We lease cleaning machines to supermarkets, schools and hospitals whose night crews are short of people.
We want a self-driving floor cleaning robot to add to that fleet.

1. Sweep up loose litter, scrub with water and leave the floor dry, in one pass. It is to become a four-in-one machine: dry tools for vacuuming and dust mopping follow later and must fit the same machine.
2. Scrub a path at least 350 mm wide and sweep one at least 450 mm wide.
3. Drive through aisles 750 mm wide. Length at most 750 mm and height at most 800 mm when working, all tools included.
4. At most 85 kg without water.
5. Carry at least 12 litres of clean water and take back the dirty water of that fill. The structure must bear 15 kg of each.
6. Travel at 1 m/s, climb ramps of 7 degrees and cross square sills of 10 mm.
7. Scrub for 5 hours on a charge.
8. If power fails at top speed on a level floor, stop within 500 mm. Never drive over a stair edge, forward or backward. A touch at the nose must stop it.
9. One person must be able to push it, up the ramp too, with a flat battery. It must not fall over backward when pulled.
10. Fit our docks: 29.2 V, 15 A, on two rear contacts 220 mm apart and 290 mm above the floor; water inlet 100 mm right of centre, 340 mm up; drain on the centre line, 352 mm up.
11. Cleaners must be able to take out the scrubbing and water pick-up tools without tools.
12. Work on wet floors with detergent.
13. 3,000 a year, at a middle price.
14. The maker moulds plastics and works sheet metal. It buys motors, sensors and computers complete, and its tumbler takes only small sheet pieces.

# The design

**What the floor and the ramp ask**

With 75 kg of machine and 30 kg of water I design for 105 kg. A 7 degree ramp pulls back with 105 × 9.81 × sin 7° = 125 N. On wheels of 70 mm radius that is 4.4 N·m each for two. Five hours at a mean draw of 255 W need 1,275 Wh. The dock fixes two heights: dirty water leaves at 352 mm and clean water enters at 340 mm.

**Water behind, battery ahead**

The waste tank must stand above its drain to empty by gravity, so it goes on top of the clean tank. Two low tanks in line would add the clean tank's 207 mm to a 680 mm machine and break the 750 mm limit. They would also need a pump for dirty water.

The stack stands mostly behind the drive axle and takes weight off the nose. The 12.5 kg battery therefore lies low and ahead of the axle. The wheel driver holds acceleration to 0.5 m/s². Two tail wheels prop the robot if it is pulled backward.

**Two driven wheels and a castor**

One steered and driven nose wheel would have to give all 125 N, 8.8 N·m, just where full tanks leave least weight. Two hub motors sit under the water instead. Each is rated at 6 N·m (peak 15) against the 4.4, and its 165 rpm gives 1.2 m/s. Spring-applied brakes of 8 N·m hold the robot without power.

A twin-wheel castor of 50 mm carries the nose. It is low enough to leave room for the lift links above it, but a small wheel is poor at sills.

**Rollers that also sweep**

Two discs of 185 mm would scrub 350 mm and fit between castor and tyres. They push litter aside, though, and would need a separate sweeper. I use two opposed brushes of 75 mm, 396 mm long and 76 mm apart. The rear one throws coarse litter into a box of about half a litre. A side brush on the right widens the swept path.

With 100 N on the bristles and a friction of 0.5, the rollers need 100 × 0.5 × 0.0375 = 1.9 N·m, plus a little for seals and gears. The 1.85 N·m gear motor gives 1.85 × 22/18 = 2.26 N·m through its belt. Two idler gears reverse the rear roller.

**One lift, used twice**

Chamber and squeegee each hang on two parallel 70 mm links with polymer bushes. Vertical slides would be shorter, but grit and a load at one end can jam them. Both lifts use the same links and the same self-locking 500 N actuator. Its 40 mm stroke gives 27 mm above the floor and 13 mm of overrun. In the overrun each tool floats on a 44 mm slot, so it follows the floor and doesn't load the actuator. Springs and its own weight press the chamber down with an estimated 106 N, of which two sprung guide wheels take about 6 N.

**Drying a wider track than is wetted**

The squeegee is an arc of 634 mm radius. Its rear blade spans about 625 mm and its front one about 595 mm, both well past the rollers. It trails on a pivot and swings 5 degrees each way, which is all that the drive wheels allow. Its knobs sit in open slots, so a squeegee that snags pulls free.

The fan gives 20 kPa. Lifting water 606 mm to the top of the standpipe takes 5.9 kPa of that. The same vacuum pulls on the waste tank's front with about 0.458 × 0.243 × 20,000 = 2.2 kN. That tank therefore has 6 mm walls and two grooves in its front; the clean tank has 4 mm.

**Materials and making at 3,000 a year**

- Covers are injection-moulded PC-ABS, mostly 3 to 3.7 mm thick. The volume pays for moulds, and the many seats for sensors and screws come out of the mould.
- Tanks are rotationally moulded HDPE. Blow moulds would cost more than this volume repays.
- The frame is laser-cut and bent steel: a 4 mm S355 deck and 3 mm S235 sides. Clinch nuts give threads where only one side can be reached.
- The hood and the squeegee's two clamp strips are stainless, since they work in detergent. With the chassis they are too long for the tumbler, so brushes break their edges by 0.25 mm.
- The squeegee body is PA6-GF30, its blades natural rubber. The gear case cover is PBT-GF30, which hardly swells in water.
- Large mouldings vary against steel. Top cover, front shell and light band have slots that point at the middle of their screw pattern; base and waist covers have 4.8 mm holes for M4.

**Stopping and seeing**

The brakes give 2 × 8 / 0.07 = 229 N, or 2.18 m/s² at 105 kg. From 1.2 m/s, with 0.1 s of delay, the robot stops in 0.33 + 0.12 = 0.45 m. Two beams meet the floor 528 mm ahead of the castor's wheels. In reverse it keeps to 0.3 m/s and needs 51 mm on the level; down a 7 degree ramp it keeps to 0.2 m/s and needs 40 mm. Its rear sensors look down 80 mm behind the axle.

Lidar, cameras and five ultrasonic pairs watch for obstacles. The stop button has two contacts, each of which cuts the wheel supply.

**Bought units, leads and hoses**

Hub motors, actuators, fan, pump, battery, computer and sensors are bought complete. Two circuit boards of our own share out the power and drive lifts, side brush and pump. The battery is lithium iron phosphate, 25.6 V and 50 Ah. Most leads climb through the dry front bay, hoses stay behind the boards or below the deck, and both lifts have slack loops. A stretch hose follows the squeegee.

**Building it and getting back in**

Wheels, bumper, castor and lifts go on the chassis first. Base cover, frame, tanks and boards follow, then battery, shelf with fan, and covers. The front shell is the service cover: its four screws lie open when the handle is raised, and the side panels, which overlap it, pull off first. Changing the battery is a workshop job, because covers, handle, duct and shelf must come off.

**Check against the brief**

Four changes below aren't yet in the model that follows, and all of them hold up its release: the larger battery, the soft nose, the brake lever and the prop.

1. One-pass wet cleaning: to be tested. The dry tools are still to be designed; they take the places of squeegee and filter box.
2. Paths: met, 396 mm scrubbed and about 505 mm swept.
3. Size: met. It is about 650 mm wide over the guard rollers, 680 mm long from side brush to tail wheels, and 695 mm high. The soft nose under 8 may reach at most 70 mm ahead of the side brush. The brush sweeps a radius of about 515 mm round the axle, so the robot can't turn round in a 750 mm aisle and must back out. Only a colour camera watches for obstacles behind it: before release it must be shown to find people there in time, or a rear distance sensor must be added.
4. Mass: met, about 75 kg, or 78 with the larger battery under 7. That makes 108 kg with water; the stop under 8 grows to 0.46 m, and no verdict changes. Soft nose, lever and prop aren't weighed yet; together they may add 7 kg at most.
5. Water: met by estimate. The clean tank reads full at 13.5 litres and low at 1.6; the waste tank reads full at 13.3, more than the 11.9 used between those marks. Bearing 15 kg in each tank is to be tested.
6. Speed: met, 1.2 m/s. Ramp: met on torque, 4.4 of 6 N·m; grip on a wet ramp is to be tested, and so is a start uphill with full tanks. With the brushes down, the ramp's 1.2 m/s² and the usual start's 0.5 would pass the 1.5 or so that lifts the castor, so on a ramp the robot raises the brushes and starts at 0.2. The control board carries a tilt sensor for this, and for the ramp speeds under 8. Sills: to be tested, and only at low speed. The castor is the weak spot, but the drive wheels are in doubt too: from a standstill their joint peak of 30 N·m lifts 30 / 0.036 = 833 N over the edge, or 85 of the 105 kg. Their share with full tanks must be worked out; if it is more, they need a run-up or stronger motors.
7. Run time: missed once the battery ages. A new one gives 1,280 Wh / 255 W = 5.0 hours, to be tested. With 100 N on the bristles the rollers alone take more than 110 W of that, so the fan must run far below its 250 W. Nothing is in hand, so an aged pack will miss it. A new one must hold 1,275 / 0.8 = 1,594 Wh (63 Ah, 3 kg heavier) to last after losing a fifth. Built like the present one it would be 205 × 63/50 = 258 mm high, and the shelf leaves 247 mm for pack and plug, so a denser one that fits is still to be found.
8. Stopping: not shown yet. With the larger battery it takes 460 mm by calculation on a dry, level floor, and the 0.1 s delay in that is assumed. Delay and brake torque are to be measured; if they fall short, top speed drops to 1 m/s, which needs 0.34 m. The tyres' grip on a wet floor is to be tested. Down a 7 degree ramp the brakes alone would need 0.90 m from full speed, so there the robot keeps to 0.8 m/s and needs 0.43 m. Edge sensing and bumper are to be tested. Backing down a ramp, the robot slows to 0.2 m/s, which needs 42 mm: at 0.3 it would need 79 of the 80, too close to a stair. When anything is close ahead, the lidar slows the robot to 0.3 m/s, or 0.2 down a ramp. It scans about 200 mm above the floor, so the depth camera does the same for lower things. A soft stop at a touch is missed: the bumper moves only 6 mm, so it reports a touch but can't absorb a fast one. It needs a soft nose that gives over 51 mm after the switches trip. Only 29 mm of the bumper's front stands upright, and a foam strip that low and that deep could fold instead of giving, so the nose's height, firmness and hold are still to be worked out.
9. Pushing: met on the level, on the hinges' strength with the tools raised; missed on a ramp. A knob opens both brakes without power. On a ramp that lets 105 kg roll back onto whoever pushes, so it must become a lever on the handle that works only while held. 125 N at a 340 mm lever is 43 N·m on two hinges of 40 N·m each. If the battery dies with the tools down, their self-locking lifts keep them there, and the rollers alone drag with about 50 N more; pushing that up the ramp is to be tested. The control board therefore raises them when the battery's fuel gauge nears empty, which takes 4 seconds. Tail wheels stop a backward fall at about 9 degrees, to be tested. With the squeegee out that need is missed: they come off with it, so the frame needs a prop that drops into place when the squeegee comes out. Room for lever and prop is still to be checked: the folded handle lies 1 mm above the top cover, and brake cables cross under the deck.
10. Dock: positions met, docking to be tested.
11. Tool removal: met. The rollers slide out behind a magnetic door and two thumb screws. Two hand knobs free the squeegee, and its hose clip has a wing screw, since a plain one would need a screwdriver.
12. Wet work: to be tested, above all the gear case seals and the waste tank under lasting vacuum.
13. Price: not costed. Parts, moulds and assembly must be priced before release, and the buyer asked what a middle price is.
14. Maker's limits: met for sheet metal and bought units. Long sheet pieces whose edges a hand meets are brushed, and motors, sensors and computer are bought. Still open: turned shafts and axles, the machined drive plate and the extruded axle blocks need outside suppliers, and the maker must be asked whether it can mould the tanks rotationally.

One trade-off remains at walls. The guard rollers reach 126 mm further out than the scrubbing brushes, so a strip of that width along a wall isn't scrubbed. On the right the side brush sweeps most of it; on the left nothing does.

design.py (build123d, millimetres) builds the pieces and their assembly, and ends with product, the parts list, where each made piece names the folder of its shop programs. Its other words: bodies: what moves as one, the first standing still; joins: how the copies of a body hold; joints: a tree, each at 0 in the pose drawn; stops: copies that meet at the end of a range; loops: pins that close a linkage; couples: gears, screws, belts and cables; followers: pushed along until they touch; rolls: how it runs on the floor; springs: their two ends; cables: drawn only; order: each copy with the way it comes from, and how far; show: about six seconds of the product at work; along: threaded on before the wire is fixed; carries: the load of its use; yearly: how many are made in a year; spec: the ratings, loads, sizes and flows of such a product; drives: what moves each axis. Part 1 of 5:

FILE: design.py
"""Four-in-one floor cleaning robot. The nose points to -y, the robot's left is +x, the drive axle lies at y = 0."""

import functools
import math

from build123d import *


UP, DOWN, LEFT, RIGHT, FRONT, REAR = Vector(0, 0, 1), Vector(0, 0, -1), Vector(1, 0, 0), Vector(-1, 0, 0), Vector(0, -1, 0), Vector(0, 1, 0)
SIDES = (1, -1)
CUT, KEEP = Mode.SUBTRACT, Mode.INTERSECT
WALL, SHELL, SHEET, PLATE = 3, 3.7, 3, 4  # moulded covers, the tall ones, frame sheet, chassis plate
EDGE_BREAK = 0.25  # on the cut edges of sheet that a hand meets
CORNER_R, ROOT_R, GATE_ROOM = 1.5, 0.7, 0.8  # in mouldings: between walls, at the roots of ribs and bosses, and free over a gate's mark

# Plans: front and rear (y, radius), left and right (x, y of the crown, radius), corner radii from front left round the rear
HULL = ((-351, 1000), (200, 1000), (267, 10, 1000), (-267, 10, 1000), (85, 150, 150, 85))  # at the top of the waist
BASE = ((-414, 1400), (196, 1000), (264, -20, 2600), (-268, -100, 6000), (140, 150, 150, 52))
SHOULDER = ((-360, 1000), (193, 1000), (260, 10, 1000), (-260, 10, 1000), (110, 150, 150, 105))  # top of the base
ISLAND = ((-256, 1000), (132, 1000), (194, 55, 1500), (-194, 55, 1500), (42, 48, 48, 42))  # inside the handle
LEAN = 0.1  # the hull narrows by this much a millimetre of height
BASE_LOW, CREASE, WAIST_LOW, WAIST_TOP, SKIRT_LOW, BAND_LOW, HULL_TOP, ROOF = 54, 139, 177, 228, 161, 620, 638, 677
BUMPER_TOP, BUMPER_OUT, BUMPER_FREE, BUMPER_TRAVEL, BUMPER_ENDS, BUMPER_END_R = 94, 8, 1.8, 6, (-292, -230), 12
WAIST = [(246, -66), (246, -140, 8), (55, -265, 30), (-55, -265, 30), (-246, -140, 8), (-246, -66)]
WHEEL_ARCH = [(-39, 30), (-33, 112, 28), (60, 134, 100), (230, 146), (230, 30)]
DOOR = [(-290, 40), (-288, 133, 5), (-53, 133, 5), (-51, 40)]
SHELL_EDGE = [(-420, WAIST_TOP), (-127, WAIST_TOP, 18), (-74, SKIRT_LOW, 22), (25, SKIRT_LOW), (-40, 300), (-82, 660), (-420, 660)]
PANEL_EDGE = [(-97, HULL_TOP - 1, 35), (-183, 480, 60), (24, SKIRT_LOW + 2, 45), (260, SKIRT_LOW + 2), (260, BAND_LOW), (98, BAND_LOW, 10), (84, HULL_TOP - 1, 10)]
PANEL_PROUD, PANEL_GAP, CREASE_BLEND = 6, 0.4, (0.05, 0.09)  # the shares of the base's wall and shoulder that the blend between them takes

# Face
SCREEN_TILT, SCREEN_AT, SCREEN_W, SCREEN_H, SCREEN_R, BEZEL_DEPTH, BEZEL_FLARE = 24, (0, -348, 588), 262, 184, 28, 26, 7
GLASS_W, GLASS_H, LCD_W, LCD_H = 250, 172, 229, 149  # 10.1 inch panel, active area 217 x 136
LAMP_X, LAMP_Y, LAMP_Z, LAMP_TILT = 103, -340, 458, 37
EYE_Z, EYE_W, EYE_H, EYE_FLOOR, EYE_RIM = 456, 26, 39, -326, 3
ARCH_W, ARCH_H = 170, 9  # in the bezel's lower edge, between the lamps
POD_LOW, POD_TOP, POD_FLOOR, POD_FACE, POD_WALL = 256, 422, -328, (-348, -351, -337), 2.4  # the face is an arc: its y at foot, middle and top
POD_LENS_AT, POD_WINDOW_AT, POD_TILT, POD_GLASS = (0, -344, 352), (0, -338, 311), 20, (22, 36, 5)  # both cameras look down
NOSE_AT, NOSE_TILT, NOSE_W, NOSE_H, NOSE_BROW = (0, -386, 153), 30, 82, 20, 9
SONAR_Z, SONAR_PITCH, SONAR_W, SONAR_H, FRONT_SONAR_X, FLANK_SONAR_Y, PANEL_SONAR_Y = 261, 30, 80, 52, 147, -210, 72
FLAP_Y, FLAP_W, FLAP_H, REBATE = -119, 72, 52, 1.5
LIDAR_Y, LIDAR_LOW = -304, 194

# Top
RING_Y, RING_D, RING_TOP, STOP_Y, STOP_FLOOR, DIMPLE_Y = -124, 84, 691, -59, 656, -241
HANDLE_Y, HANDLE_Z, HANDLE_R, HANDLE_LEAN, HANDLE_SWING, HANDLE_LOCKED, BUTTON_D, BUTTON_X = 55, 660, 18, 20, 110.9, 105, 20, 226
STAY_X, LOCK_SQUARE, LOCK_HEX, LOCK_L, ARM_X, ARM_T, ARM_R, ARM_L = 179, 12, 17, 42, 198, 8, 12.4, 95  # the handle's locking hinges, between its steel arms and the frame's stays
PLINTH_W, PLINTH_H, RING_BLEND = 60, 3, 4  # round the stop button; at the foot of the camera's ring
LID_Y, LID_Z, LID_R, LID_X, LID_REAR, LID_SWING, LID_PIN_HOLE = -17, ROOF - 7, 7, 166, 128, 93.8, 5.96
LID_GATE_Y, SHELL_GATE_Y = 30, -110  # under the lid's left rim, and on both sides of the front shell's top flange

# Running gear
WHEEL_R, WHEEL_IN, WHEEL_W, AXLE_D, AXLE_FLAT, BLOCK_X, BLOCK_W, CAP_T = 70, 179, 55, 17, 7.5, 131, 44, 8
CASTOR_Y, CASTOR_TRAIL, CASTOR_R, CASTOR_TOP = -337, 19, 25, 68
CASTOR_SHEET, CASTOR_FOOT, CASTOR_TOE, CASTOR_HEEL = 5, 20, -380, -337  # the castor's bracket: its thickness, and the width and ends of its feet
RIB_X, RIB_H, RIB_END, RIB_TABS, TAB_L = 69, 20, -196, (-316, -240), 10  # two ribs on the deck, over that bracket
RELEASE_Y, RELEASE_Z, RELEASE_D, RELEASE_PULL = 170, 300, 16, 12  # the knob that opens both brakes by hand, in a well of the rear shell
DECK_LOW, DECK_TOP, DECK_X, DECK_NOSE, DECK_TAIL = 146, 150, 242, -376, 178
GUIDE_X, GUIDE_Z, SWITCH_X, SWITCH_Z, BUMPER_BOSS, SPRING_L, SPRING_D, SPRING_WIRE = 116, 72, 102, 78, DECK_NOSE - 1 - BUMPER_TRAVEL, 35, 17, 1.2

# Frame
FRAME_X, FRAME_FRONT, FRAME_REAR, FRAME_TOP, FLANGE, FLANGE_LOW = 147, -195, -42, 632, 26, 240
FRAME_MID, FLANGE_X = (FRAME_FRONT + FRAME_REAR) / 2, FRAME_X + 17
SHELF_Z, TRAY_Z, TRAY_X, TRAY_TAIL, TRAY_FALL = 400, 375, 244, 173, 1.5  # the tray falls to its tail, so that the waste tank runs empty
PEGS = [(220, -59, 590), (TRAY_X, 40, 395), (DECK_X, 48, 200)]  # outer face of the tab, y, z
SOCKET_X, SOCKET_Y, BREAKER_Y, GUSSET_X = 225, FLAP_Y + 11, FLAP_Y - 16, 130
BATTERY_H, BATTERY_PINS, BATTERY_PAD_X = 205, [(s * 136, FRAME_MID + k) for k in (-40, 40) for s in SIDES], 110  # the pack stands on pins, and the shelf's pads hold it down
BOARD_W, BOARD_H, BOARD_T, BOARD_Y, POWER_Z, CONTROL_Z = 160, 100, 2, FRAME_FRONT - SHEET - 10, 380, 520
BOARD_HOLES = [(s * (BOARD_W / 2 - 6), k * (BOARD_H / 2 - 6)) for k in SIDES for s in SIDES]

# Lifts: two parallelograms of the same links and actuators
LIFT, LINK, LINK_Z, LINK_X, CHEEK_X, PIN_D, CLEVIS_RISE, CLEVIS_GAP, ACTUATOR = 15, 70, (86, 116), 74.7, 73, 8, 25, 31, 150
CHAMBER_PIVOT, SQUEEGEE_PIVOT = -355, 20
LIFT_FOOT, LIFT_SCREW_X = (-24, SQUEEGEE_PIVOT + 14), 61  # the rear lift's bracket reaches forward past the actuator, to bear a squeegee that snags
STROKE, OVERRUN, FLOAT = 40, 13, 44  # a rod runs on when its tool stands on the floor, and the tool floats on a slot: 13 down and 31 up, so that the tail wheels ride up a ramp
FLOAT_RISE, FLOAT_T = FLOAT + 15, 2
PRESS_SPRINGS, PRESS_D, PRESS_WIRE, SEAT_T = [(s * 135, FRAME_MID) for s in SIDES], 26, 1.6, 5  # with its own weight, the chamber presses with 106 N

# Brush chamber, raised by LIFT
ROLLER_D, ROLLER_L, ROLLER_Y, HOOD_X, HOOD_TOP, HOOD_FRONT, HOOD_REAR, HOOD_FLOOR = 75, 400, (-228, -152), 202, 98, -270, -74, 31
BRISTLE_BEND, LIP_BEND = 1.5, 2  # how far new bristles and rubber lips bend on the floor
ROLLER_Z = LIFT + ROLLER_D / 2 - BRISTLE_BEND
MODULE, GEAR_TEETH, IDLER_TEETH, GEAR_W, GEAR_X, COVER_X = 1.5, 22, 22, 8, -235, -247  # the teeth run in silicone-PTFE grease, which the plastics and the belt bear
BELT_PITCH, BELT_W, SMALL_PULLEY, LARGE_PULLEY, BELT_SPAN, BELT_ANGLE = 5, 9, 18, 22, 74.9, 138.5  # 5GT, 250 long
MOTOR_D, MOTOR_L, MOTOR_PILOT, MOTOR_BOLTS, MOTOR_CASE = 52, 108, 26, 21, 30  # the rollers' gear motor; the radii of its screws and of the gear case round them
DRIVE_T, SEAL_W, CASE_R, CASE_GAP, GASKET_SHEET = 10, 4, 23, 1.2, 1.5  # the gear case clears the floor by 13 on new rollers
DRIVE_X, SHAFT_X = -HOOD_X - DRIVE_T, -HOOD_X - SEAL_W
MOTOR_AT = (ROLLER_Y[0] + BELT_SPAN * math.cos(math.radians(BELT_ANGLE)), ROLLER_Z + BELT_SPAN * math.sin(math.radians(BELT_ANGLE)))
IDLER_Y = [sum(ROLLER_Y) / 2 + k * MODULE * IDLER_TEETH / 2 for k in (-1, 1)]
IDLER_Z = ROLLER_Z + math.sqrt((MODULE * (GEAR_TEETH + IDLER_TEETH) / 2) ** 2 - (IDLER_Y[0] - ROLLER_Y[0]) ** 2)
SPRAY_D, SPRAY_WALL, SPRAY_R, SPRAY_Z, SPRAY_INLET, SPRAY_CLIP, JET_D, SPRAY_HOLES = 6, 1, 12, 71, 183, 140, 1, range(-168, 169, 56)
SPRAY_Y = HOOD_FRONT - SPRAY_D / 2 - 1
GUIDE_WHEEL, TRUCK_TOP, GUIDE_TRAVEL = (86, -291), 54, 8  # the guide wheels give way, so that the brushes bear the chamber as they wear
GUIDE_SEAT = TRUCK_TOP + GUIDE_TRAVEL + 2
LATCH_TOP, LATCH_REAR, TRASH_TOP, TRASH_LIP, TRASH_DRAINS, TRASH_PIP, MESH_T = 119, -115, 92, 78, range(-160, 161, 40), 180, 0.5
LATCH_SCREWS = [Vector(HOOD_X + SHEET, y, LATCH_TOP - 9) for y in (-200, -130)]
BRUSH_AT, BRUSH_ARMS, BRUSH_SLOPE, BRUSH_APEX, BRUSH_ARM, BRUSH_TURN, BRUSH_FACE = (-206, -357), 8, 33, 68, 72, 12, 72

# Squeegee, raised by LIFT: an arc about a centre ahead of it
SQUEEGEE_R, SQUEEGEE_Y, SQUEEGEE_HALF, SQUEEGEE_W, SQUEEGEE_LOW, SQUEEGEE_TOP = 634, 160, 29.4, 30, 27, 58
SQUEEGEE_CENTRE = Vector(0, SQUEEGEE_Y - SQUEEGEE_R, 0)
BLADE_T, BLADE_TOP, STRIP_T, STRIP_SCREWS, STRIP_Z = 3, 46, 1.5, (-24, -15, -5, 5, 15, 24), 37
GUARD_ANGLE, KNOB_ANGLE, TRUCK_AT, SWING_Y, SWING_STOP, SWING = 28.2, 10, (285, 42), 62, 112, 5  # the drive wheels leave no room for more swing
SEAL_ANGLE, BLADE_WEAR, PAD_ANGLE, STRIP_NOTCHES = 26.8, 3, 24.6, (-20, -10, 0, 10, 20)
CARRIER_Z = SQUEEGEE_TOP + PLATE + 1.5
CARRIER_Y, CARRIER_KNEE = (SWING_Y - 14, SWING_STOP + 12), CARRIER_Z + 17  # the carrier's cheeks run the length of its floor, to bear the tail wheels
TAIL_AT, TAIL_Z = (22, 204), SQUEEGEE_TOP + PLATE  # the tail wheels prop the robot when it has reared by 9 degrees, short of its balance, and clear a ramp of 8

# Water and air
TANK_FRONT, CLEAN_LOW, CLEAN_TOP, WASTE_TOP = -35, DECK_TOP + 4, TRAY_Z - SHEET - 5, 618
CLEAN_WALL, WASTE_WALL, TANK_DRAFT, WASTE_RIB_X = 4, 6, 1, 70  # the waste tank bears 20 kPa of vacuum
CLEAN_PLAN = [(235, TANK_FRONT, 22), (235, 172, 111), (30, 172, 22), (30, 70, 16), (-30, 70, 16), (-30, 172, 22), (-235, 172, 111), (-235, TANK_FRONT, 22),
              (-56, TANK_FRONT, 22), (-56, 8, 14), (34, 8, 14), (34, TANK_FRONT, 22)]
WASTE_LEVELS = ((TRAY_Z, 238, 168, 121), (WASTE_TOP, 220, 154, 104))  # it leans with the hull: z, half its width, y of its crown, corner radius
HATCH, HATCH_R, HATCH_RIM, HATCH_SEAT, GASKET_T, BOX_FLOOR = (-55, 120, 4, 112), 20, 11, WASTE_TOP + 4.4, 6, WASTE_TOP - 162
STANDPIPE_Y, PIPE_D, BUSH_HOLE, DUCT_FROM, FAN_AT, DUCT_R = 90, 30, 38, (-140, 9), (-75, -118), 45
OUTLET, FILL, DOCK, REAR_CAMERA_Z = (135, 95), (-100, 340), (110, 290), 250
DRAIN_Y, DRAIN_DROP, DRAIN_REACH = 141, 23, 48  # an elbow under the waste tank's lowest point
LID_FLOOR, LID_LEDGE, BOWL_X, BOWL_Y, BOWL_LIP = LID_Z - LID_R - 0.5, 4, -101, 0, 6  # the right end of the lid's well is a bowl that leads into the filler
FILLER_AT, FILLER_D, FILLER_HOLE, FILLER = (-133, 64), 40, 48, (CLEAN_TOP - 10, LID_FLOOR)  # from that bowl, through the waste tank, into the clean one
OVERFLOW_AT, OVERFLOW_D, OVERFLOW_HOLE, OVERFLOW = (-135, 110), 20, 28, (DECK_LOW - 12, CLEAN_TOP - 7)  # vents the clean tank, and spills an overfill on the floor ahead of the squeegee
FULL_SWITCH = (15, CLEAN_TOP - 25)  # y and z on the clean tank's left wall: it warns at 13.5 litres, 8 seconds of filling before the overflow runs
BALL_D, BALL_LOW, BALL_TRAVEL = 32, -40, 27.6  # the float, measured from the duct's mouth
PUMP_Y, PUMP_Z, VALVE_Y, HORN_Z, EXHAUST = -90, 330, -165, 515, (-195, -82)
PUMP_IN, PUMP_OUT = (SPRAY_INLET + 3, PUMP_Y + 10), (SPRAY_INLET + 11, PUMP_Y - 16)  # the outlet's barb stands 9 off the motor, for hose and clip

# Cable ways
FRONT_WAY, WHEEL_WAY, PLATE_WAY = (100, -210), (162, -57), 116
SMALL_WAYS, LARGE_WAYS = [(*way, 22) for way in ((SPRAY_INLET, VALVE_Y), WHEEL_WAY, PUMP_IN)], [(s * FRONT_WAY[0], FRONT_WAY[1], 28) for s in SIDES]

# Drop sensors
EDGE_SENSOR, EDGE_TILT, EDGE_D, SCOOP_W, SCOOP_L = (180, -245, 243), 22, 12, 24, 52
DROP_SENSORS = [Vector(s * 196, 80, DECK_LOW) for s in SIDES]

# The computer's sockets and the plugs on the two boards
PORTS = [Vector(PLATE_WAY - 20 + 14 * (k % 3), FRAME_MID - 36 + 24 * (k // 3), SHELF_Z + 40) for k in range(12)]  # on the computer's top, reached from above once the front shell is on
POWER_PLUGS = {"battery": (52, -37), "charger": (-28, -37), "dock": (-54, -37), "wheels": (60, 40), "fan": (34, 40), "roller": (19, 40), "control": (-4, 40),
               "stop": (-29, 42), "key": (-42, 42), "computer": (-58, 41)}
CONTROL_PLUGS = {"supply": (-52, -39), "chamber": (-25, -40), "squeegee": (-5, -40), "brush": (13, -40), "pump": (28, -41), "valve": (42, -41), "lamps": (56, -41),
                 "can": (60, 42), "battery": (44, 42), "level": (25, 42), "bumper": (7, 42), "drop": (-18, 42), "light": (-50, 42)}


def outline(plan, z, grow=0):
    """Eight tangent arcs at height z: four large ones and their corners."""
    front, rear, left, right, corners = plan
    large = [(Vector(0, front[0] + front[1]), front[1]), (Vector(left[0] - left[2], left[1]), left[2]),
             (Vector(0, rear[0] - rear[1]), rear[1]), (Vector(right[0] + right[2], right[1]), right[2])]
    circles = []
    for (a, ra), (b, rb), r in zip(large, large[1:] + large[:1], corners):
        span, way = (b - a).length, (b - a).normalized()
        along = ((ra - r) ** 2 - (rb - r) ** 2 + span**2) / (2 * span)
        aside = UP.cross(way) * math.sqrt((ra - r) ** 2 - along**2)
        circles += [(a, ra), (min(a + way * along + aside, a + way * along - aside, key=lambda v: v.length), r)]
    ways = [((b - a) * (ra - rb)).normalized() for (a, ra), (b, rb) in zip(circles[-1:] + circles[:-1], circles)]
    return Wire([Edge.make_three_point_arc(*(c + w * (r + grow) + UP * z for w in (p, (p + q).normalized(), q)))
                 for (c, r), p, q in zip(circles, ways, ways[1:] + ways[:1])])


def between(first, second, share=0.5):
    """The outline that lies a share of the way from one to another."""
    return Wire([Edge.make_three_point_arc(*((a @ t) * (1 - share) + (b @ t) * share for t in (0, 0.5, 1))) for a, b in zip(first.edges(), second.edges())])


def stack(*levels, edge=0):
    """A body through levels (plan, z, grow), its top edge rounded."""
    body = Solid.make_loft([outline(*level) for level in levels], ruled=True)
    return body.fillet(edge, body.faces().sort_by(Axis.Z)[-1].edges()) if edge else body


def lean(z):
    return (WAIST_TOP - z) * LEAN


def hull(grow, low, top, edge=0):
    return stack((HULL, low, grow + lean(low)), (HULL, top, grow + lean(top)), edge=edge)


def patch(z, x=None, y=None, side=1, grow=0):
    """The plane that touches the hull at height z, on the front at x or on a flank at y."""
    rim = outline(HULL, z, grow + lean(z))
    ray = Axis((x, 0, z), FRONT) if y is None else Axis((0, y, z), LEFT * side)
    spot = max((Vector(v) for v in rim.intersect(Edge.make_line(ray.position, ray.position + ray.direction * 500))), key=lambda v: v.length)
    run = rim.tangent_at(rim.param_at_point(spot))
    out = run.cross(UP) * math.copysign(1, run.cross(UP).dot(ray.direction))
    return Plane(spot, UP.cross(out), out + UP * LEAN)


def rect(u0, u1, v0, v1, r=0):
    return [(u0, v0, r), (u1, v0, r), (u1, v1, r), (u0, v1, r)]


def oblong(w, h, r=0, u=0, v=0):
    return rect(u - w / 2, u + w / 2, v - h / 2, v + h / 2, r)


def both(half):
    """A symmetric outline from its half at positive u."""
    return half + [(-p[0], *p[1:]) for p in half[::-1]]


def spot(axis, at, u, v):
    """A point of a sketch across "x" (y, z), "y" (x, z) or "z" (x, y), or on a plane."""
    if isinstance(axis, Plane):
        return axis.from_local_coords((u, v, at))
    return Vector({"x": (at, u, v), "y": (u, at, v), "z": (u, v, at)}[axis])


def face_of(axis, at, runs):
    """The face inside a chain of corners, each one point or the three of an arc, looking along the axis."""
    runs = [[spot(axis, at, p.X, p.Y) for p in run] for run in runs]
    edges = []
    for run, after in zip(runs, runs[1:] + runs[:1]):
        edges += [Edge.make_three_point_arc(*run)] if len(run) == 3 else []
        edges += [Edge.make_line(run[-1], after[0])] if (run[-1] - after[0]).length > 1e-6 else []
    face = Face(Wire(edges))
    return face if face.normal_at().dot(spot(axis, 1, 0, 0) - spot(axis, 0, 0, 0)) > 0 else -face


def sketch(axis, at, corners, grow=0):
    """A polygon of corners (u, v) or (u, v, radius), offset outward by grow."""
    if sum(a[0] * b[1] - b[0] * a[1] for a, b in zip(corners, corners[1:] + corners[:1])) < 0:
        corners = corners[::-1]
    points, runs = [Vector(c[0], c[1]) for c in corners], []
    for k, corner in enumerate(corners):
        a, b = (points[k] - points[k - 1]).normalized(), (points[(k + 1) % len(points)] - points[k]).normalized()
        turn = math.atan2(a.cross(b).Z, a.dot(b))
        tip = points[k] + (a + b).cross(UP) * (grow / (1 + a.dot(b)))
        if len(corner) < 3 or not corner[2]:
            runs.append([tip])
            continue
        r = max(corner[2] + grow * math.copysign(1, turn), 0.3)
        back = r * math.tan(abs(turn) / 2)
        runs.append([tip - a * back, tip + (b - a).normalized() * (r / math.cos(turn / 2) - r), tip + b * back])
    return face_of(axis, at, runs)


def wrap(axis, at, circles, grow=0):
    """What a taut band round the circles (u, v, radius) encloses, taken counterclockwise."""
    ways = []
    for (u, v, r), (p, q, s) in zip(circles, circles[1:] + circles[:1]):
        ways.append(math.atan2(q - v, p - u) - math.acos((r - s) / math.hypot(p - u, q - v)))
    return face_of(axis, at, [[Vector(u + (r + grow) * math.cos(t), v + (r + grow) * math.sin(t)) for t in (a, a + (b - a) % math.tau / 2, b)]
                              for (u, v, r), a, b in zip(circles, ways[-1:] + ways[:-1], ways)])


def prism(axis, corners, start, end, grow=0, grown=None):
    """An extrusion between two stations; with grown, it is drafted from one offset to the other."""
    if grown is None:
        return Solid.extrude(sketch(axis, start, corners, grow), spot(axis, end, 0, 0) - spot(axis, start, 0, 0))
    return Solid.make_loft([sketch(axis, start, corners, grow).outer_wire(), sketch(axis, end, corners, grown).outer_wire()], ruled=True)


def strip(axis, path, start, end, thick=SHEET):
    """Bent sheet whose metal lies left of the path, with an inside radius of one thickness."""
    points = [Vector(p) for p in path]
    ways = [(b - a).normalized() for a, b in zip(points, points[1:])]
    near, far = [], []
    for point, a, b in zip(points, ways[:1] + ways, ways + ways[-1:]):
        turn, other = a.cross(b).Z, point + UP.cross(a + b) * (thick / (1 + a.dot(b)))
        radii = (0, 0) if abs(turn) < 1e-9 else (2 * thick, thick) if turn > 0 else (thick, 2 * thick)
        near.append((point.X, point.Y, radii[0]))
        far.append((other.X, other.Y, radii[1]))
    return prism(axis, near + far[::-1], start, end)


def at(point, way=UP, across=None):
    """The place whose z points along way."""
    way = Vector(way).normalized()
    return Plane(Vector(point), across or (REAR if abs(way.X) > 0.9 else LEFT - way * way.X), way).location


def rod(point, way, d, length, end=None):
    plane = Plane(at(point, way))
    return Solid.make_cylinder(d / 2, length, plane) if end is None else Solid.make_cone(d / 2, end / 2, length, plane)


def edges_broken(sheet, thick):
    """Sheet with a chamfer on both sides of its outline and its larger openings."""
    broad = [face for face in sheet.faces() if 2 * face.area / sum(edge.length for edge in face.edges()) > thick]
    rims = [edge for face in broad for wire in face.wires() if wire.length > 30 for edge in wire.edges()]
    return sheet.chamfer(EDGE_BREAK, None, [edge for edge in rims if rims.count(edge) == 1])


def edges_at(part, level, axis=Axis.Z):
    """The edges of the flat faces that lie across the axis at that level."""
    return part.faces().filter_by(axis).filter_by_position(axis, level - 0.01, level + 0.01).edges()


def section(corners):
    """Half a section (radius, z), to be revolved about z."""
    return sketch("y", 0, corners)


def polar(r, degrees, z=0):
    return Vector(r * math.cos(math.radians(degrees)), r * math.sin(math.radians(degrees)), z)


def on_squeegee(r, degrees, z):
    return SQUEEGEE_CENTRE + polar(r, 90 - degrees, z)


def tilted(point, degrees):
    """A plane that looks forward and up."""
    return Plane(point, LEFT, (0, -math.cos(math.radians(degrees)), math.sin(math.radians(degrees))))


SCREEN, NOSE = tilted(SCREEN_AT, SCREEN_TILT), tilted(NOSE_AT, NOSE_TILT)
POD_LENS, POD_WINDOW = tilted(POD_LENS_AT, -POD_TILT), tilted(POD_WINDOW_AT, -POD_TILT)
LAMPS = [tilted((s * LAMP_X, LAMP_Y, LAMP_Z), -LAMP_TILT) for s in SIDES]
SONARS = [patch(SONAR_Z, x=s * FRONT_SONAR_X) for s in SIDES] + [patch(SONAR_Z, y=FLANK_SONAR_Y, side=s) for s in SIDES]
PANEL_SONAR = patch(SONAR_Z, y=PANEL_SONAR_Y, side=-1, grow=PANEL_PROUD)
FLAPS = [patch(SONAR_Z, y=FLAP_Y, side=s) for s in SIDES]
EDGE_SEATS = [tilted((s * EDGE_SENSOR[0], *EDGE_SENSOR[1:]), -EDGE_TILT) for s in SIDES]
TRAY = tilted((0, 0, TRAY_Z + TRAY_TAIL * math.tan(math.radians(TRAY_FALL))), 90 + TRAY_FALL)
CHAMBER_EYE = Vector(0, FRAME_FRONT - SHEET - CLEVIS_RISE, HOOD_TOP + SHEET + FLOAT_RISE)
SQUEEGEE_EYE = Vector(0, FRAME_REAR + SHEET + CLEVIS_RISE, CARRIER_Z + SHEET + FLOAT_RISE)
BLADE_R = (SQUEEGEE_R - SQUEEGEE_W / 2 - BLADE_T, SQUEEGEE_R + SQUEEGEE_W / 2)  # inside radii, front and rear
STRIP_R = (BLADE_R[0] - STRIP_T, BLADE_R[1] + BLADE_T)


def on_tray(x, y, over=0):
    """The point of the tray's sloping top at x and y, or of a plane so far over it."""
    return Vector(x, y, TRAY.origin.Z + (over - y * TRAY.z_dir.Y) / TRAY.z_dir.Z)


def pairs(points):
    """Each point on the left, then its mirror image."""
    return [(s * x, y, z) for x, y, z in points for s in SIDES]


def fix(kind, way, points, body="frame"):
    return kind, [at(p, way) for p in points], body


def fix_clevis(kind, eye, way, body="frame"):
    along, rise = (REAR, FLOAT_RISE - FLOAT_T) if way == UP else (UP, CLEVIS_RISE - SHEET)
    return fix(kind, way, [eye - way * rise + along * 19 * s for s in SIDES], body)


# Screws, by what they hold: size, the place of each head, body
FIXINGS = {
    "axle blocks": fix("M6x16", UP, pairs([(BLOCK_X + k, y, DECK_TOP) for k in (10, 34) for y in (-26, 26)])),
    "axle caps": fix("M6x20", DOWN, pairs([(BLOCK_X + k, y, WHEEL_R - AXLE_FLAT - CAP_T) for k in (10, 34) for y in (-17, 17)])),
    "castor": fix("M5x10", DOWN, pairs([(31, CASTOR_Y + k, CASTOR_TOP - 3) for k in (-23, 23)])),
    "castor bracket": fix("M5x12", UP, pairs([(CHEEK_X + CASTOR_FOOT / 2, y, DECK_TOP) for y in (CASTOR_TOE + 8, CASTOR_HEEL - 8)])),
    "lift bracket": fix("M5x10", UP, pairs([(LIFT_SCREW_X, y, DECK_TOP) for y in (LIFT_FOOT[0] + 8, LIFT_FOOT[1] - 10)])),
    "brush bracket": fix("M5x10", UP, [(-153, BRUSH_AT[1] + k, DECK_TOP) for k in (10, 26)]),
    "brush motor": fix("M3x8", DOWN, [Vector(*BRUSH_AT) + polar(14, 45 + 90 * k, BRUSH_FACE - SHEET) for k in range(4)]),
    "brush hub": fix("M3x8", DOWN, [(*BRUSH_AT, BRUSH_FACE - 23)], "side brush"),
    "base cover": fix("M4x35", UP, pairs([(40, -251, WAIST_LOW + WALL), (232, -124, WAIST_LOW + WALL)])),
    "frame feet": fix("M5x10", UP, pairs([(FLANGE_X, FRAME_MID + k, DECK_TOP + SHEET) for k in (-38, 38)])),
    "bulkhead": fix("M5x10", REAR, pairs([(FLANGE_X, FRAME_REAR + SHEET, z) for z in (300, 470, 600)])),
    "front plate": fix("M5x10", FRONT, pairs([(FLANGE_X, FRAME_FRONT - SHEET, z) for z in (300, 470, 600)])),
    "top plate": fix("M5x10", UP, pairs([(FLANGE_X, FRAME_MID - k, FRAME_TOP + SHEET) for k in (12, 48)])),
    "stays": fix("M5x16", UP, pairs([(FLANGE_X, FRAME_MID + k, FRAME_TOP + SHEET + PLATE) for k in (12, 48)])),
    "handle arms": fix("ST3.5x25", DOWN, pairs([(ARM_X + ARM_T / 2, HANDLE_Y - ARM_L + k, HANDLE_Z - ARM_R) for k in (8, 40)]), "handle"),
    "strainer": fix("M4x8", DOWN, [(OUTLET[0] + s * 24, OUTLET[1], DECK_LOW - 4) for s in SIDES]),
    "drop sensors": fix("M3x6", DOWN, [point + LEFT * 14 * s + DOWN * 2 for point in DROP_SENSORS for s in SIDES]),
    "left of shelf": fix("M5x10", LEFT, [(FRAME_X + SHEET, FRAME_MID + k, SHELF_Z - 18) for k in (-50, 50)]),
    "right of shelf": fix("M5x10", RIGHT, [(-FRAME_X - SHEET, FRAME_MID + k, SHELF_Z - 18) for k in (-50, 50)]),
    "tray": fix("M5x8", FRONT, pairs([(x, FRAME_REAR, TRAY_Z - 18) for x in (80, 205)])),
    "socket brackets": fix("M3x8", FRONT, pairs([(SOCKET_X - 17, FRAME_REAR - SHEET, SONAR_Z + k) for k in (-11, 11)])),
    "computer": fix("M3x8", UP, [(x, FRAME_MID + k, SHELF_Z + 3) for x in (25, 120) for k in (-58, 58)]),
    "wheel driver": fix("M3x6", LEFT, [(FRAME_X + SHEET + 3, FRAME_MID + k, z) for z in (456, 584) for k in (-30, 30)]),
    "pump": fix("M3x8", LEFT, [(FRAME_X + SHEET + 3, PUMP_Y, PUMP_Z + k) for k in (-50, 22)]),
    "valve": fix("M3x8", LEFT, [(FRAME_X + SHEET + 3, VALVE_Y + 21, PUMP_Z + k) for k in (-12, 12)]),
    "power board": fix("M3x6", FRONT, [(x, BOARD_Y - BOARD_T, POWER_Z + z) for x, z in BOARD_HOLES]),
    "control board": fix("M3x6", FRONT, [(x, BOARD_Y - BOARD_T, CONTROL_Z + z) for x, z in BOARD_HOLES]),
    "chamber actuator": fix_clevis("M5x8", CHAMBER_EYE + UP * ACTUATOR, FRONT),
    "squeegee actuator": fix_clevis("M5x8", SQUEEGEE_EYE + UP * ACTUATOR, REAR),
    "chamber clevis": fix_clevis("M5x8", CHAMBER_EYE, UP, "chamber"),
    "squeegee clevis": fix_clevis("M5x8", SQUEEGEE_EYE, UP, "carrier"),
    "chamber bracket": fix("M5x10", UP, pairs([(50, y, HOOD_TOP + SHEET) for y in (-208, -192)]), "chamber"),
    "drive plate": fix("M5x16", RIGHT, [(DRIVE_X, y, 120) for y in (-194, -152, -110)], "chamber"),
    "roller motor": fix("M4x16", RIGHT, [(DRIVE_X - 0.8, MOTOR_AT[0] + p.X, MOTOR_AT[1] + p.Y) for p in (polar(MOTOR_BOLTS, BELT_ANGLE + 90 * k) for k in range(4))], "chamber"),
    "gear cover": fix("M4x45", RIGHT, [(COVER_X - WALL, y, z) for y, z in ((-190, 38), (-242, 110), (-148, 89))], "chamber"),
    "upper seats": fix("M3x8", DOWN, [(x, y, DECK_LOW - SEAT_T) for x, y in PRESS_SPRINGS]),
    "lower seats": fix("M3x8", UP, [(x, y, HOOD_TOP + SEAT_T) for x, y in PRESS_SPRINGS], "chamber"),
    "stubs": fix("M5x10", LEFT, [(HOOD_X + SHEET, y, ROLLER_Z) for y in ROLLER_Y], "chamber"),
    "skirt": fix("M3x8", LEFT, [(HOOD_X + SHEET + BLADE_T + STRIP_T, y, 36) for y in (-252, -190, -128)], "chamber"),
    "spray bar": fix("M3x5", FRONT, pairs([(SPRAY_CLIP, HOOD_FRONT - 1, SPRAY_Z - 10)]), "chamber"),
    "front strip": ("M4x8", [at(on_squeegee(STRIP_R[0], a, STRIP_Z), polar(-1, 90 - a)) for a in STRIP_SCREWS], "squeegee"),
    "rear strip": ("M4x8", [at(on_squeegee(STRIP_R[1] + STRIP_T, a, STRIP_Z), polar(1, 90 - a)) for a in STRIP_SCREWS], "squeegee"),
    "lidar": fix("M3x8", DOWN, pairs([(31, LIDAR_Y, WAIST_TOP)])),
    "bezel": fix("ST3.5x13", -SCREEN.z_dir, [spot(SCREEN, -BEZEL_DEPTH - SHELL, s * 100, v) for v in (-55, 20) for s in SIDES]),
    "pod": fix("ST3.5x13", REAR, [(0, POD_FLOOR + SHELL, 402)] + pairs([(25, POD_FLOOR + SHELL, 385)])),
    **{f"sonar {k + 1}": fix("ST2.9x9.5", -p.z_dir, [spot(p, -12, 0, s * 14) for s in SIDES]) for k, p in enumerate(SONARS + [PANEL_SONAR])},
    "top cover": fix("M3x10", UP, pairs([(x, y, HULL_TOP + WALL) for x, y in ((211, 10), (205, -100), (183, -225))])),
    "light band": fix("M3x8", UP, pairs([(70, 140, HULL_TOP), (184, 108, HULL_TOP)])),
    "rear shell": fix("M3x8", REAR, pairs([(70, DECK_TAIL + WALL, 196), (70, TRAY_TAIL + WALL, 395)])),
    "dock plates": fix("M4x12", REAR, pairs([(DOCK[0] + k, 184, DOCK[1]) for k in (-16, 16)])),
}
CLEARANCE, PILOT = {2.9: 3.4, 3: 3.4, 3.5: 4, 4: 4.5, 5: 5.5, 6: 6.6}, {2.9: 2.3, 3.5: 2.8}
COARSE, SLOT_RUN = {4: 4.8}, 1.4  # for large mouldings on steel: ISO 273 coarse


def size_of(kind):
    return [float(n) for n in kind.lstrip("MST").split("x")]


def heads(name):
    """Each screw of a set: the point under its head, and the way its shank goes."""
    return [(place.position, -Plane(place).z_dir) for place in FIXINGS[name][1]]


def holes(*names, sizes=CLEARANCE, past=1):
    """Clearance holes for these sets of screws."""
    return [rod(point - way * 0.5, way, sizes.get(d, d), length + past + 0.5) for name in names for d, length in [size_of(FIXINGS[name][0])] for point, way in heads(name)]


def slots(name):
    """Slots for a set of upright screws. They point at its middle, so that a moulding stays centred however it shrinks."""
    (d, length), points = size_of(FIXINGS[name][0]), [point for point, way in heads(name)]
    middle = sum(points, Vector()) / len(points)
    slot = oblong(CLEARANCE[d] + SLOT_RUN, CLEARANCE[d], CLEARANCE[d] / 2 - 0.1)
    return [prism(Plane(point, point - middle, UP), slot, 0, -length, 0, 0.1) for point in points]


def tapped(*names, past=1):
    """Threads for machine screws, pilot holes for thread-forming ones."""
    return holes(*names, sizes=PILOT, past=past)


def beyond(grip, *names, side=0):
    """Where these screws come out of the far sheet, and their way."""
    return [(point + way * grip, way) for name in names for point, way in heads(name) if point.X * side >= 0]


# Self-clinching nuts M5, by the sheet that carries them
CLINCH_HOLE = 6.4
NUTS = {
    "Chassis-1": beyond(SHEET + PLATE, "frame feet") + [(Vector(*pin, DECK_LOW), DOWN) for pin in BATTERY_PINS],
    **{f"Frame side-{k}": beyond(2 * SHEET, "bulkhead", "front plate", "top plate", side=s) + beyond(2 * SHEET + PLATE, "stays", side=s) for k, s in enumerate(SIDES, 1)},
    "Bulkhead-1": beyond(2 * SHEET, "squeegee actuator"),
    "Front plate-1": beyond(2 * SHEET, "chamber actuator"),
    "Shelf-1": beyond(2 * SHEET, "left of shelf", "right of shelf"),
    "Tank tray-1": beyond(2 * SHEET, "tray"),
    "Castor bracket-1": beyond(SHEET + CASTOR_SHEET, "castor") + beyond(PLATE + CASTOR_SHEET, "castor bracket"),
    "Lift bracket-1": beyond(SHEET + PLATE, "lift bracket"),
    "Brush bracket-1": beyond(SHEET + PLATE, "brush bracket"),
    "Chamber bracket-1": beyond(FLOAT_T + SHEET, "chamber clevis"),
    "Carrier-1": beyond(FLOAT_T + SHEET, "squeegee clevis"),
    "Hood-1": beyond(2 * SHEET, "chamber bracket") + beyond(DRIVE_T + SHEET, "drive plate") + [(p + RIGHT * 2 * SHEET, RIGHT) for p in LATCH_SCREWS],
}


def clinched(sheet, thick=PLATE):
    """The holes for a sheet's nuts."""
    return [rod(point, -way, CLINCH_HOLE, thick) for point, way in NUTS[f"{sheet}-1"]]


# ---------------------------------------------------------------- covers

SCREEN_FACE = oblong(SCREEN_W, SCREEN_H, SCREEN_R)
POD = both([(48, POD_LOW, 43), (41, POD_TOP, 31)])
POD_SCOOPS = [(POD_WINDOW, oblong(POD_GLASS[0] + 4, POD_GLASS[1] + 4, 7), both([(45, POD_LOW + 6, 38), (36, 366, 28)])), (POD_LENS, oblong(30, 22, 9), both([(42, 315, 20), (39, 373, 26)]))]  # seat, floor, mouth
EYE = oblong(EYE_W, EYE_H, 5, v=EYE_Z)
HORN = [(-30, 500), (-14, 444, 13), (14, 444, 13), (23, 500)]


def behind(plane, offset):
    return prism(plane, oblong(1400, 1400), offset - 700, offset)


def front_body(grow, low, top, edge=0):
    """The hull with its brow, the lamp horns and the seats of screen, pod and small window."""
    with BuildPart() as body:
        loft([sketch(SCREEN, grow - BEZEL_DEPTH, SCREEN_FACE, BEZEL_FLARE - 1 + grow), sketch("y", -240, rect(-143, 143, 422 - 1.15 * grow, 700, 48), grow / 100)], ruled=True)
        if edge:  # the inside's corners
            fillet(body.faces().filter_by(GeomType.PLANE).sort_by(Axis.Y)[0].edges(), ROOT_R)
        for side, lamp in zip(SIDES, LAMPS):
            horn = prism("y", [(side * (LAMP_X + p[0]), *p[1:]) for p in HORN], -375, -305, grow - 1, grow + 4)
            add(horn & behind(lamp, grow) & behind(SCREEN, grow - BEZEL_DEPTH - 1))
        add(behind(Plane.XY, top), mode=KEEP)
        add(hull(grow, low, top, edge))
        add(prism(SCREEN, SCREEN_FACE, grow - BEZEL_DEPTH, 40, BEZEL_FLARE + 0.4 - grow, BEZEL_FLARE + 2 - grow) & prism("z", oblong(400, 900), 560, 700), mode=CUT)
        add(prism("y", POD, POD_FLOOR - grow, -356, 0.5 - grow, 8 - grow), mode=CUT)
        if edge:  # round the pod's seat, and where the screen's seat hangs on the flange
            fillet(body.edges(Select.NEW), ROOT_R)
            corner = SCREEN.offset(grow - BEZEL_DEPTH).intersect(Axis((0, 0, top), FRONT))
            foot = corner - SCREEN.y_dir * (2 * edge)
            add(prism("x", [(foot.Y - 1, foot.Z), (foot.Y, foot.Z), (corner.Y, top, edge), (corner.Y + 2 * edge, top), (corner.Y + 2 * edge, top + 1), (foot.Y - 1, top + 1)], -144, 144), mode=CUT)
        add(prism("y", EYE, EYE_FLOOR - grow, -366, EYE_RIM - grow, EYE_RIM + 5 - grow), mode=CUT)
    return body.part


def inset_seat(plane, w, h, skin):
    """The rebate and window for a plate let into a cover; their flanks flare for the mould's slides."""
    rebate = prism(plane, oblong(w, h, 12), -REBATE - 2, 2, -0.2, 1.2) - skin
    return [rebate, prism(plane, oblong(w - 12, h - 12, 8), -14, 2, -3, 1.2)]


def plate_skin(grow):
    """The hull as a plate on a flank sees it."""
    return SONARS[2].to_local_coords(hull(grow, 200, 320))


def make_front_shell():
    with BuildPart() as shell:
        add(front_body(0, SKIRT_LOW - 5, HULL_TOP))
        add(front_body(-SHELL, SKIRT_LOW - 10, HULL_TOP - WALL, CORNER_R), mode=CUT)
        add(stack((HULL, HULL_TOP - 8, lean(HULL_TOP) - 26), (HULL, HULL_TOP + 1, lean(HULL_TOP) - 26)), mode=CUT)  # leaves the top flange
        extrude(sketch("x", 0, SHELL_EDGE), 320, both=True, mode=KEEP)
        for plane, w, h in [(p, SONAR_W, SONAR_H) for p in SONARS] + [(p, FLAP_W, FLAP_H) for p in FLAPS]:
            add(inset_seat(plane, w, h, plate_skin(-REBATE).moved(plane.location)), mode=CUT)
        extrude(sketch("y", EYE_FLOOR - 1, EYE, -2.5), 6, mode=CUT)
        extrude(sketch("y", POD_FLOOR - 1, rect(-18, 18, 286, 372, 8)), 6, mode=CUT)  # the pod's cameras look through
        add(prism("y", oblong(8, 5, 1, v=POD_TOP - 2.2), POD_FLOOR - 1, POD_FLOOR + 0.5), mode=CUT)  # clears the pod's gate mark
        extrude(sketch("y", -370, rect(-40, 40, 545, 580, 8)), 60, mode=CUT)  # display leads
        add([rod(lamp.origin + FRONT * 15, REAR, 16, 32) for lamp in LAMPS], mode=CUT)
        add([rod(point + way * 1.5 + FRONT * 5, REAR, 5.4, 10) for point, way in heads("bezel")], mode=CUT)
        add(holes("pod") + slots("top cover"), mode=CUT)
    return shell.part


def panel_edge(grow, z):
    """Where a side panel ends on the rear, at height z."""
    return 176 - 0.03 * (z - SKIRT_LOW) - grow


def panel_body(grow, under):
    """A side panel as a slab on the hull, grown in outline and height, down to the offset under."""
    with BuildPart() as body:
        add(hull(PANEL_PROUD + grow, 150, 650) - hull(under, 140, 660))
        add(prism("x", PANEL_EDGE, 100, 300, grow + 2, grow - 0.6), mode=KEEP)
        add(prism("y", [(panel_edge(-grow, 140), 140), (320, 140), (320, 660), (panel_edge(-grow, 660), 660)], -250, 250), mode=KEEP)
    return body.part


PANEL_GATE = Vector(HULL[2][0] + lean(HULL_TOP) + PANEL_GAP + 1.1, HULL[2][1], HULL_TOP - 0.4)

def make_left_panel():
    skin = hull(PANEL_PROUD, 150, 650).shell()
    with BuildPart() as panel:
        add(panel_body(0, PANEL_GAP))
        rim = [e for e in panel.edges() if all(skin.distance_to(e @ t) < 0.01 for t in (0.2, 0.8)) and (e @ 0.5).Y < 150
               and sketch("x", (e @ 0.5).X, PANEL_EDGE).outer_wire().distance_to(e @ 0.5) < 2 and (e @ 0.5).Y < 45 + 40 * ((e @ 0.5).Z > 600)]
        fillet(rim, 5)
        add(prism("y", oblong(1.6, 1.6, 0, PANEL_GATE.X, PANEL_GATE.Z - 0.8), PANEL_GATE.Y - 7, PANEL_GATE.Y + 7))  # land for the gate
        add(panel_body(-SHELL, -2), mode=CUT)
        for x, y, z in PEGS:  # hollow pegs that push into the frame's grommets
            add(rod((x - 6, y, z), LEFT, 8.2, 60, 9.4) & hull(PANEL_PROUD - 1.5, 150, 650))
            add(rod((x - 7, y, z), LEFT, 4.6, 60, 3.4) & hull(PANEL_PROUD - SHELL, 150, 650), mode=CUT)
    return panel.part


def panel_skin(grow):
    return hull(PANEL_PROUD + grow, 200, 320)


def make_right_panel():
    with BuildPart() as panel:
        add(make_left_panel().mirror(Plane.YZ))
        add(prism(PANEL_SONAR, oblong(SONAR_W, SONAR_H, 12), -12, 2, 0.3) - panel_skin(-REBATE), mode=CUT)
        add(prism(PANEL_SONAR, oblong(SONAR_W - 12, SONAR_H - 12, 8), -14, 2, -1, 1), mode=CUT)
    return panel.part


def sensor_plate(skin):
    """A plate flush with the skin, with two sleeves for the transducers and two screw bosses."""
    with BuildPart() as plate:
        extrude(sketch("z", 1, oblong(SONAR_W, SONAR_H, 12), -0.2), -14)
        add(skin(-REBATE), mode=CUT)
        add([rod((s * SONAR_PITCH / 2, 0, 1), DOWN, 27.4, 9, 27) for s in SIDES] + [rod((0, s * 14, 1), DOWN, 6, 11, 5.6) for s in SIDES])
        fillet(plate.edges(Select.NEW), ROOT_R)
        add([prism("z", oblong(1.4, 14, 0.5, s * (SONAR_W / 2 - 7.6)), 1, -6.5, 0.1, -0.1) for s in SIDES])  # ribs that locate it in the window
        add(skin(0), mode=KEEP)
        add([rod((s * SONAR_PITCH / 2, 0, 1), DOWN, 25, 10, 22.4) for s in SIDES] + [rod((0, s * 14, -11), UP, PILOT[2.9] + 0.1, 9.4, PILOT[2.9] - 0.1) for s in SIDES], mode=CUT)
        extrude(sketch("z", 1, oblong(8, 3, 0.6, v=-SONAR_H / 2)), -5, mode=CUT)  # notch for a pry tool
    return plate.part


def make_sensor_plate():
    return sensor_plate(plate_skin)


def make_panel_sensor_plate():
    return sensor_plate(lambda grow: PANEL_SONAR.to_local_coords(panel_skin(grow)))


def make_flap():
    window = oblong(FLAP_W - 12, FLAP_H - 12, 8)
    with BuildPart() as flap:
        extrude(sketch("z", 1, oblong(FLAP_W, FLAP_H, 12), -0.2), -8)
        add(plate_skin(-REBATE), mode=CUT)
        add(prism("z", window, 1, -4.6, -0.6) + prism("z", window, -4.6, -7.6, 0.3, -1) - prism("z", window, 2, -8, -2.4, -2.2))  # skirt and the bead that snaps behind the shell
        add(plate_skin(0), mode=KEEP)
        extrude(sketch("z", 1, oblong(14, 3, 1, v=-FLAP_H / 2)), -5, mode=CUT)  # nail notch
    return flap.part


def rear_body(grow):
    """The rear of the hull with the wells of its screws and the seats of dock plates, camera and brake release"""
    with BuildPart() as body:
        add(hull(grow, SKIRT_LOW - 20, BAND_LOW + 20))
        wells = [rod(point + REAR * grow, REAR, 10.5 - 2 * grow, 30, 13 - 2 * grow) for point, way in heads("rear shell")]
        wells += [prism("y", oblong(54, 34, 5, s * DOCK[0], DOCK[1]), 182 + grow, 212, 1 - grow, 6 - grow) for s in SIDES]
        wells += [rod((0, 193 + grow, REAR_CAMERA_Z), REAR, 20 - 2 * grow, 12, 28 - 2 * grow), rod((0, RELEASE_Y + grow, RELEASE_Z), REAR, 48 - 2 * grow, 32, 52 - 2 * grow)]
        for well in wells:
            add(well.fillet(ROOT_R - grow / 3, well.faces().sort_by(Axis.Y)[0].edges()), mode=CUT)
            if grow == -WALL:
                fillet(body.edges(Select.NEW), ROOT_R)
    return body.part


DOCK_SLEEVE = 7  # brass, so that no plastic lies in the charging joint
REAR_EDGE = both([(200, SKIRT_LOW), (184, BAND_LOW)])


def make_rear_shell():
    with BuildPart() as shell:
        add(rear_body(0) - rear_body(-WALL))
        extrude(sketch("y", 100, REAR_EDGE), 130, mode=KEEP)
        add([rod((x, 150, z), REAR, d, 70) for (x, z), d in ((FILL, 34), ((0, spot(TRAY, -DRAIN_DROP, 0, DRAIN_Y + DRAIN_REACH).Z), 34), ((0, REAR_CAMERA_Z), 13.4), ((0, RELEASE_Z), RELEASE_D + 0.3))], mode=CUT)
        add([prism("y", oblong(120, 5, 2, v=z), 140, 200) for z in range(520, 571, 12)], mode=CUT)  # vents
        add(holes("rear shell") + holes("dock plates", sizes={4: DOCK_SLEEVE + 0.2}), mode=CUT)
    return shell.part


def make_light_band():
    with BuildPart() as band:
        add(hull(0, BAND_LOW + 0.3, HULL_TOP) - hull(-2.5, BAND_LOW - 5, HULL_TOP - WALL, CORNER_R))
        add(stack((HULL, HULL_TOP - 8, lean(HULL_TOP) - 26), (HULL, HULL_TOP + 1, lean(HULL_TOP) - 26)), mode=CUT)
        extrude(sketch("x", 0, [(74, 610), (76, 650), (200, 650), (200, 610)]), 300, both=True, mode=KEEP)
        add(slots("light band"), mode=CUT)
    return band.part


def bezel_room(grow):
    room = prism("z", SCREEN_FACE, grow - 4.5, -9.6, grow - 0.5, BEZEL_FLARE - 4.3 + grow) + prism("z", SCREEN_FACE, -9.6, -BEZEL_DEPTH - 1, BEZEL_FLARE - 4.3 + grow, BEZEL_FLARE - 2.7 + grow)
    well = prism("z", oblong(LCD_W, LCD_H, 3), 0, grow - 12.5, 3.5 - grow, 3 - grow)
    return room - well.fillet(CORNER_R + 2.5 - grow, edges_at(well, grow - 12.5))


def bezel_arch():
    low = -BEZEL_DEPTH
    rim = face_of("y", -SCREEN_H / 2 + 2, [[Vector(-ARCH_W / 2, low), Vector(0, low + ARCH_H), Vector(ARCH_W / 2, low)], [Vector(0, low - 5)]])
    return Solid.extrude(rim, FRONT * 20)


def make_bezel():
    """The origin lies in the middle of the glass, and z looks out of it."""
    screws = [SCREEN.to_local_coords(point) for point, way in heads("bezel")]
    with BuildPart() as bezel:
        add(prism("z", SCREEN_FACE, 0, -9, 0, BEZEL_FLARE - 1.5) + prism("z", SCREEN_FACE, -9, -BEZEL_DEPTH, BEZEL_FLARE - 1.5, BEZEL_FLARE))
        fillet(bezel.faces().sort_by(Axis.Z)[-1].edges(), 2)
        add([bezel_room(0), bezel_arch()], mode=CUT)
        fillet(edges_at(bezel, -4.5), CORNER_R)
        add([rod(p + UP * SHELL, UP, 7, 14, 7.6) for p in screws])
        fillet(bezel.edges(Select.NEW), ROOT_R)
        add([prism("z", oblong(GLASS_W, GLASS_H, SCREEN_R - 6), 1, -2, 0.3), prism("z", oblong(LCD_W, LCD_H, 3), 1, -10, 1, 0.6)], mode=CUT)
        fillet(edges_at(bezel, -10), CORNER_R)
        add(prism("z", oblong(80, 40, 8, v=-15), -9, -14), mode=CUT)
        add([rod(p + UP * SHELL, UP, PILOT[3.5] + 0.1, 12.5, PILOT[3.5] - 0.15) for p in screws], mode=CUT)
    return bezel.part


def pod_body(grow):
    """A shield with a bowed face, and the scoop in which its two cameras sit."""
    bow = [Vector(y - grow, z) for y, z in zip(POD_FACE, (POD_LOW - 2, (POD_LOW + POD_TOP) / 2, POD_TOP + 2))]
    with BuildPart() as body:
        add(prism("y", POD, POD_FLOOR - grow / 2, POD_FACE[1] - 2, grow, grow - 1.5))
        extrude(face_of("x", 0, [bow, [Vector(-300, POD_TOP + 2)], [Vector(-300, POD_LOW - 2)]]), 60, both=True, mode=KEEP)
        fillet(body.faces().sort_by(Axis.Y)[0].edges(), 5 + grow)
        for seat, floor, mouth in POD_SCOOPS:
            loft([sketch(seat, grow, floor, -grow), sketch("y", POD_FACE[1] - 2 - grow, mouth, -grow)], ruled=True, mode=CUT)
    return body.part


def make_pod():
    with BuildPart() as pod:
        add(pod_body(0) - pod_body(-POD_WALL))
        add([(rod(point + way * SHELL, way, 7, 20, 7.6) - rod(point, way, PILOT[3.5] + 0.2, 25, PILOT[3.5] - 0.25)) & pod_body(0.2 - POD_WALL) for point, way in heads("pod")])
        extrude(sketch("y", POD_WINDOW.origin.Y - 8, oblong(17.4, 30.4, 3, v=POD_WINDOW.origin.Z + 0.4)), 17, mode=CUT)
        add(rod(POD_LENS.origin + (0, -4, 0.4), REAR, 13.8, 10), mode=CUT)
    return pod.part


def handle_stop(grow):
    """What lies behind the slope that the raised handle leans on, in side view."""
    normal = polar(1, -HANDLE_LEAN)
    foot = Vector(HANDLE_Y, HANDLE_Z) + normal * (HANDLE_R + 0.4 - grow)
    low, high = foot + normal.cross(UP) * 40, foot - normal.cross(UP) * 40
    return [(low.X, low.Y), (220, low.Y), (220, high.Y), (high.X, high.Y)]


LID = both([(LID_X, LID_Y - LID_R - 0.5, 0), (LID_X, LID_REAR, 72)])
BOWL = rect(-200, BOWL_X, BOWL_Y, 200, 8)
FILLER_SEAT = Vector(*FILLER_AT, LID_FLOOR - 2)
SCREEN_GAP = oblong(SCREEN_W + 18, 100, 4, v=-333)
LEDGE_BEVEL = 1


def roof_body(grow):
    """The top cover without its ledge: island, rear shoulder, camera ring, and the wells of stop button and lid."""
    low = HULL_TOP + grow
    with BuildPart() as body:
        add(stack((ISLAND, low, grow - 1), (ISLAND, ROOF + grow, grow - 2), edge=4 + grow))
        add(hull(grow - 1, low, ROOF + grow, edge=19 + grow) & prism("x", handle_stop(grow), -300, 300))
        r, foot, top = RING_D / 2 + grow, ROOF + grow, RING_TOP + grow
        ring = [(0, foot - 1), (r + 9, foot - 1), (r - 1.2, foot + 0.6, RING_BLEND - grow), (r - 4.5, top, 4 + grow), (0, top)]
        revolve(sketch("y", RING_Y, ring), Axis((0, RING_Y, 0), UP))
        plinth = prism("z", rect(-PLINTH_W / 2, PLINTH_W / 2, RING_Y - 10, STOP_Y + 29, 14), ROOF - 6, ROOF + PLINTH_H + grow, grow + 1.5, grow - 1)
        add(plinth if grow < -1 else plinth.fillet(2, plinth.faces().sort_by(Axis.Z)[-1].edges()))
        well = rod((0, STOP_Y, STOP_FLOOR + grow), UP, 38 - 2 * grow, 45, 41 - 2 * grow)
        add(well.fillet(CORNER_R - grow, edges_at(well, STOP_FLOOR + grow)) & behind(Plane.XY, ROOF + PLINTH_H + 1), mode=CUT)
        if grow < -1:
            fillet(body.edges(Select.NEW), ROOT_R)
        add(prism("z", LID, LID_FLOOR + grow, ROOF + 1, -0.3 - grow, -grow), mode=CUT)
        if grow < -1:  # inside, where the lid's well meets the roof
            fillet(body.edges(Select.NEW).group_by(Axis.Z)[-1], CORNER_R)
    return body.part


HANDLE_PIVOTS = [(Vector(s * STAY_X, HANDLE_Y, HANDLE_Z), LEFT * s) for s in SIDES]
SHELL_GATES = [patch(HULL_TOP, y=SHELL_GATE_Y, side=s, grow=-26).origin for s in SIDES]
LID_PIVOTS = [(Vector(s * (LID_X - 5), LID_Y, LID_Z), LEFT * s) for s in SIDES]


def make_top_cover(drilled=True):
    with BuildPart() as cover:
        extrude(Face(outline(HULL, HULL_TOP, lean(HULL_TOP) - 1.5)), WALL, dir=UP)  # the ledge that the handle folds onto
        extrude(sketch("z", HULL_TOP - 1, SCREEN_GAP), 6, mode=CUT)
        add(roof_body(0))
        chamfer(cover.edges(Select.NEW).filter_by(lambda e: (e @ 0.5).Y < HANDLE_Y and (e @ 0.5).Z > HULL_TOP + 1), LEDGE_BEVEL)  # under the handle
        add([rod(point + way * WALL, way, 11, WALL) for point, way in heads("top cover")[:2]])
        add(roof_body(-WALL), mode=CUT)
        add(prism("z", LID, LID_FLOOR + 1, LID_FLOOR - 5, -LID_LEDGE) - prism("z", BOWL, LID_FLOOR - 6, LID_FLOOR + 2), mode=CUT)
        lip = prism("z", BOWL, LID_FLOOR, LID_FLOOR + BOWL_LIP, 0, -0.15) - prism("z", BOWL, LID_FLOOR, LID_FLOOR + BOWL_LIP, -2.2, -2.05)
        add([lip & prism("z", LID, LID_FLOOR, ROOF, 1), rod(FILLER_SEAT + DOWN * WALL, UP, FILLER_HOLE + 13, WALL)])
        add([rod(FILLER_SEAT, UP, FILLER_HOLE + 8.4, 2), rod(FILLER_SEAT, DOWN, FILLER_HOLE, WALL)], mode=CUT)  # the filler's seal lies flush
        add([rod((0, RING_Y, RING_TOP - 1), UP, 62.6, 2), rod((0, RING_Y, RING_TOP - 6), UP, 30.4, 6), rod((0, STOP_Y, STOP_FLOOR - 5), UP, 22.3, 6)], mode=CUT)  # 22 mm panel hole
        extrude(sketch("z", ROOF - 1, oblong(28, 13, 6, v=DIMPLE_Y)), 2, mode=CUT)
        add(slots("top cover"), mode=CUT)
        add([prism("z", oblong(9, 12, 2, gate.X, gate.Y), HULL_TOP, HULL_TOP + GATE_ROOM) for gate in SHELL_GATES], mode=CUT)  # clear the front shell's gate marks
        add(prism("z", oblong(20, 14, 0, LID_X, LID_GATE_Y), LID_FLOOR - GATE_ROOM, LID_FLOOR) & prism("z", LID, LID_FLOOR - 1, ROOF, -0.3), mode=CUT)  # and the lid's
        if drilled:
            add([rod(p, way, LOCK_HEX + 1, 24) for p, way in HANDLE_PIVOTS] + [rod(p, way, LID_PIN_HOLE, 36) for p, way in LID_PIVOTS], mode=CUT)
    return cover.part


def bowl_relief():
    """Where the lid clears the bowl's lip"""
    return prism("z", BOWL, LID_FLOOR - 1, LID_FLOOR + BOWL_LIP + 0.5, 2.4, 1)
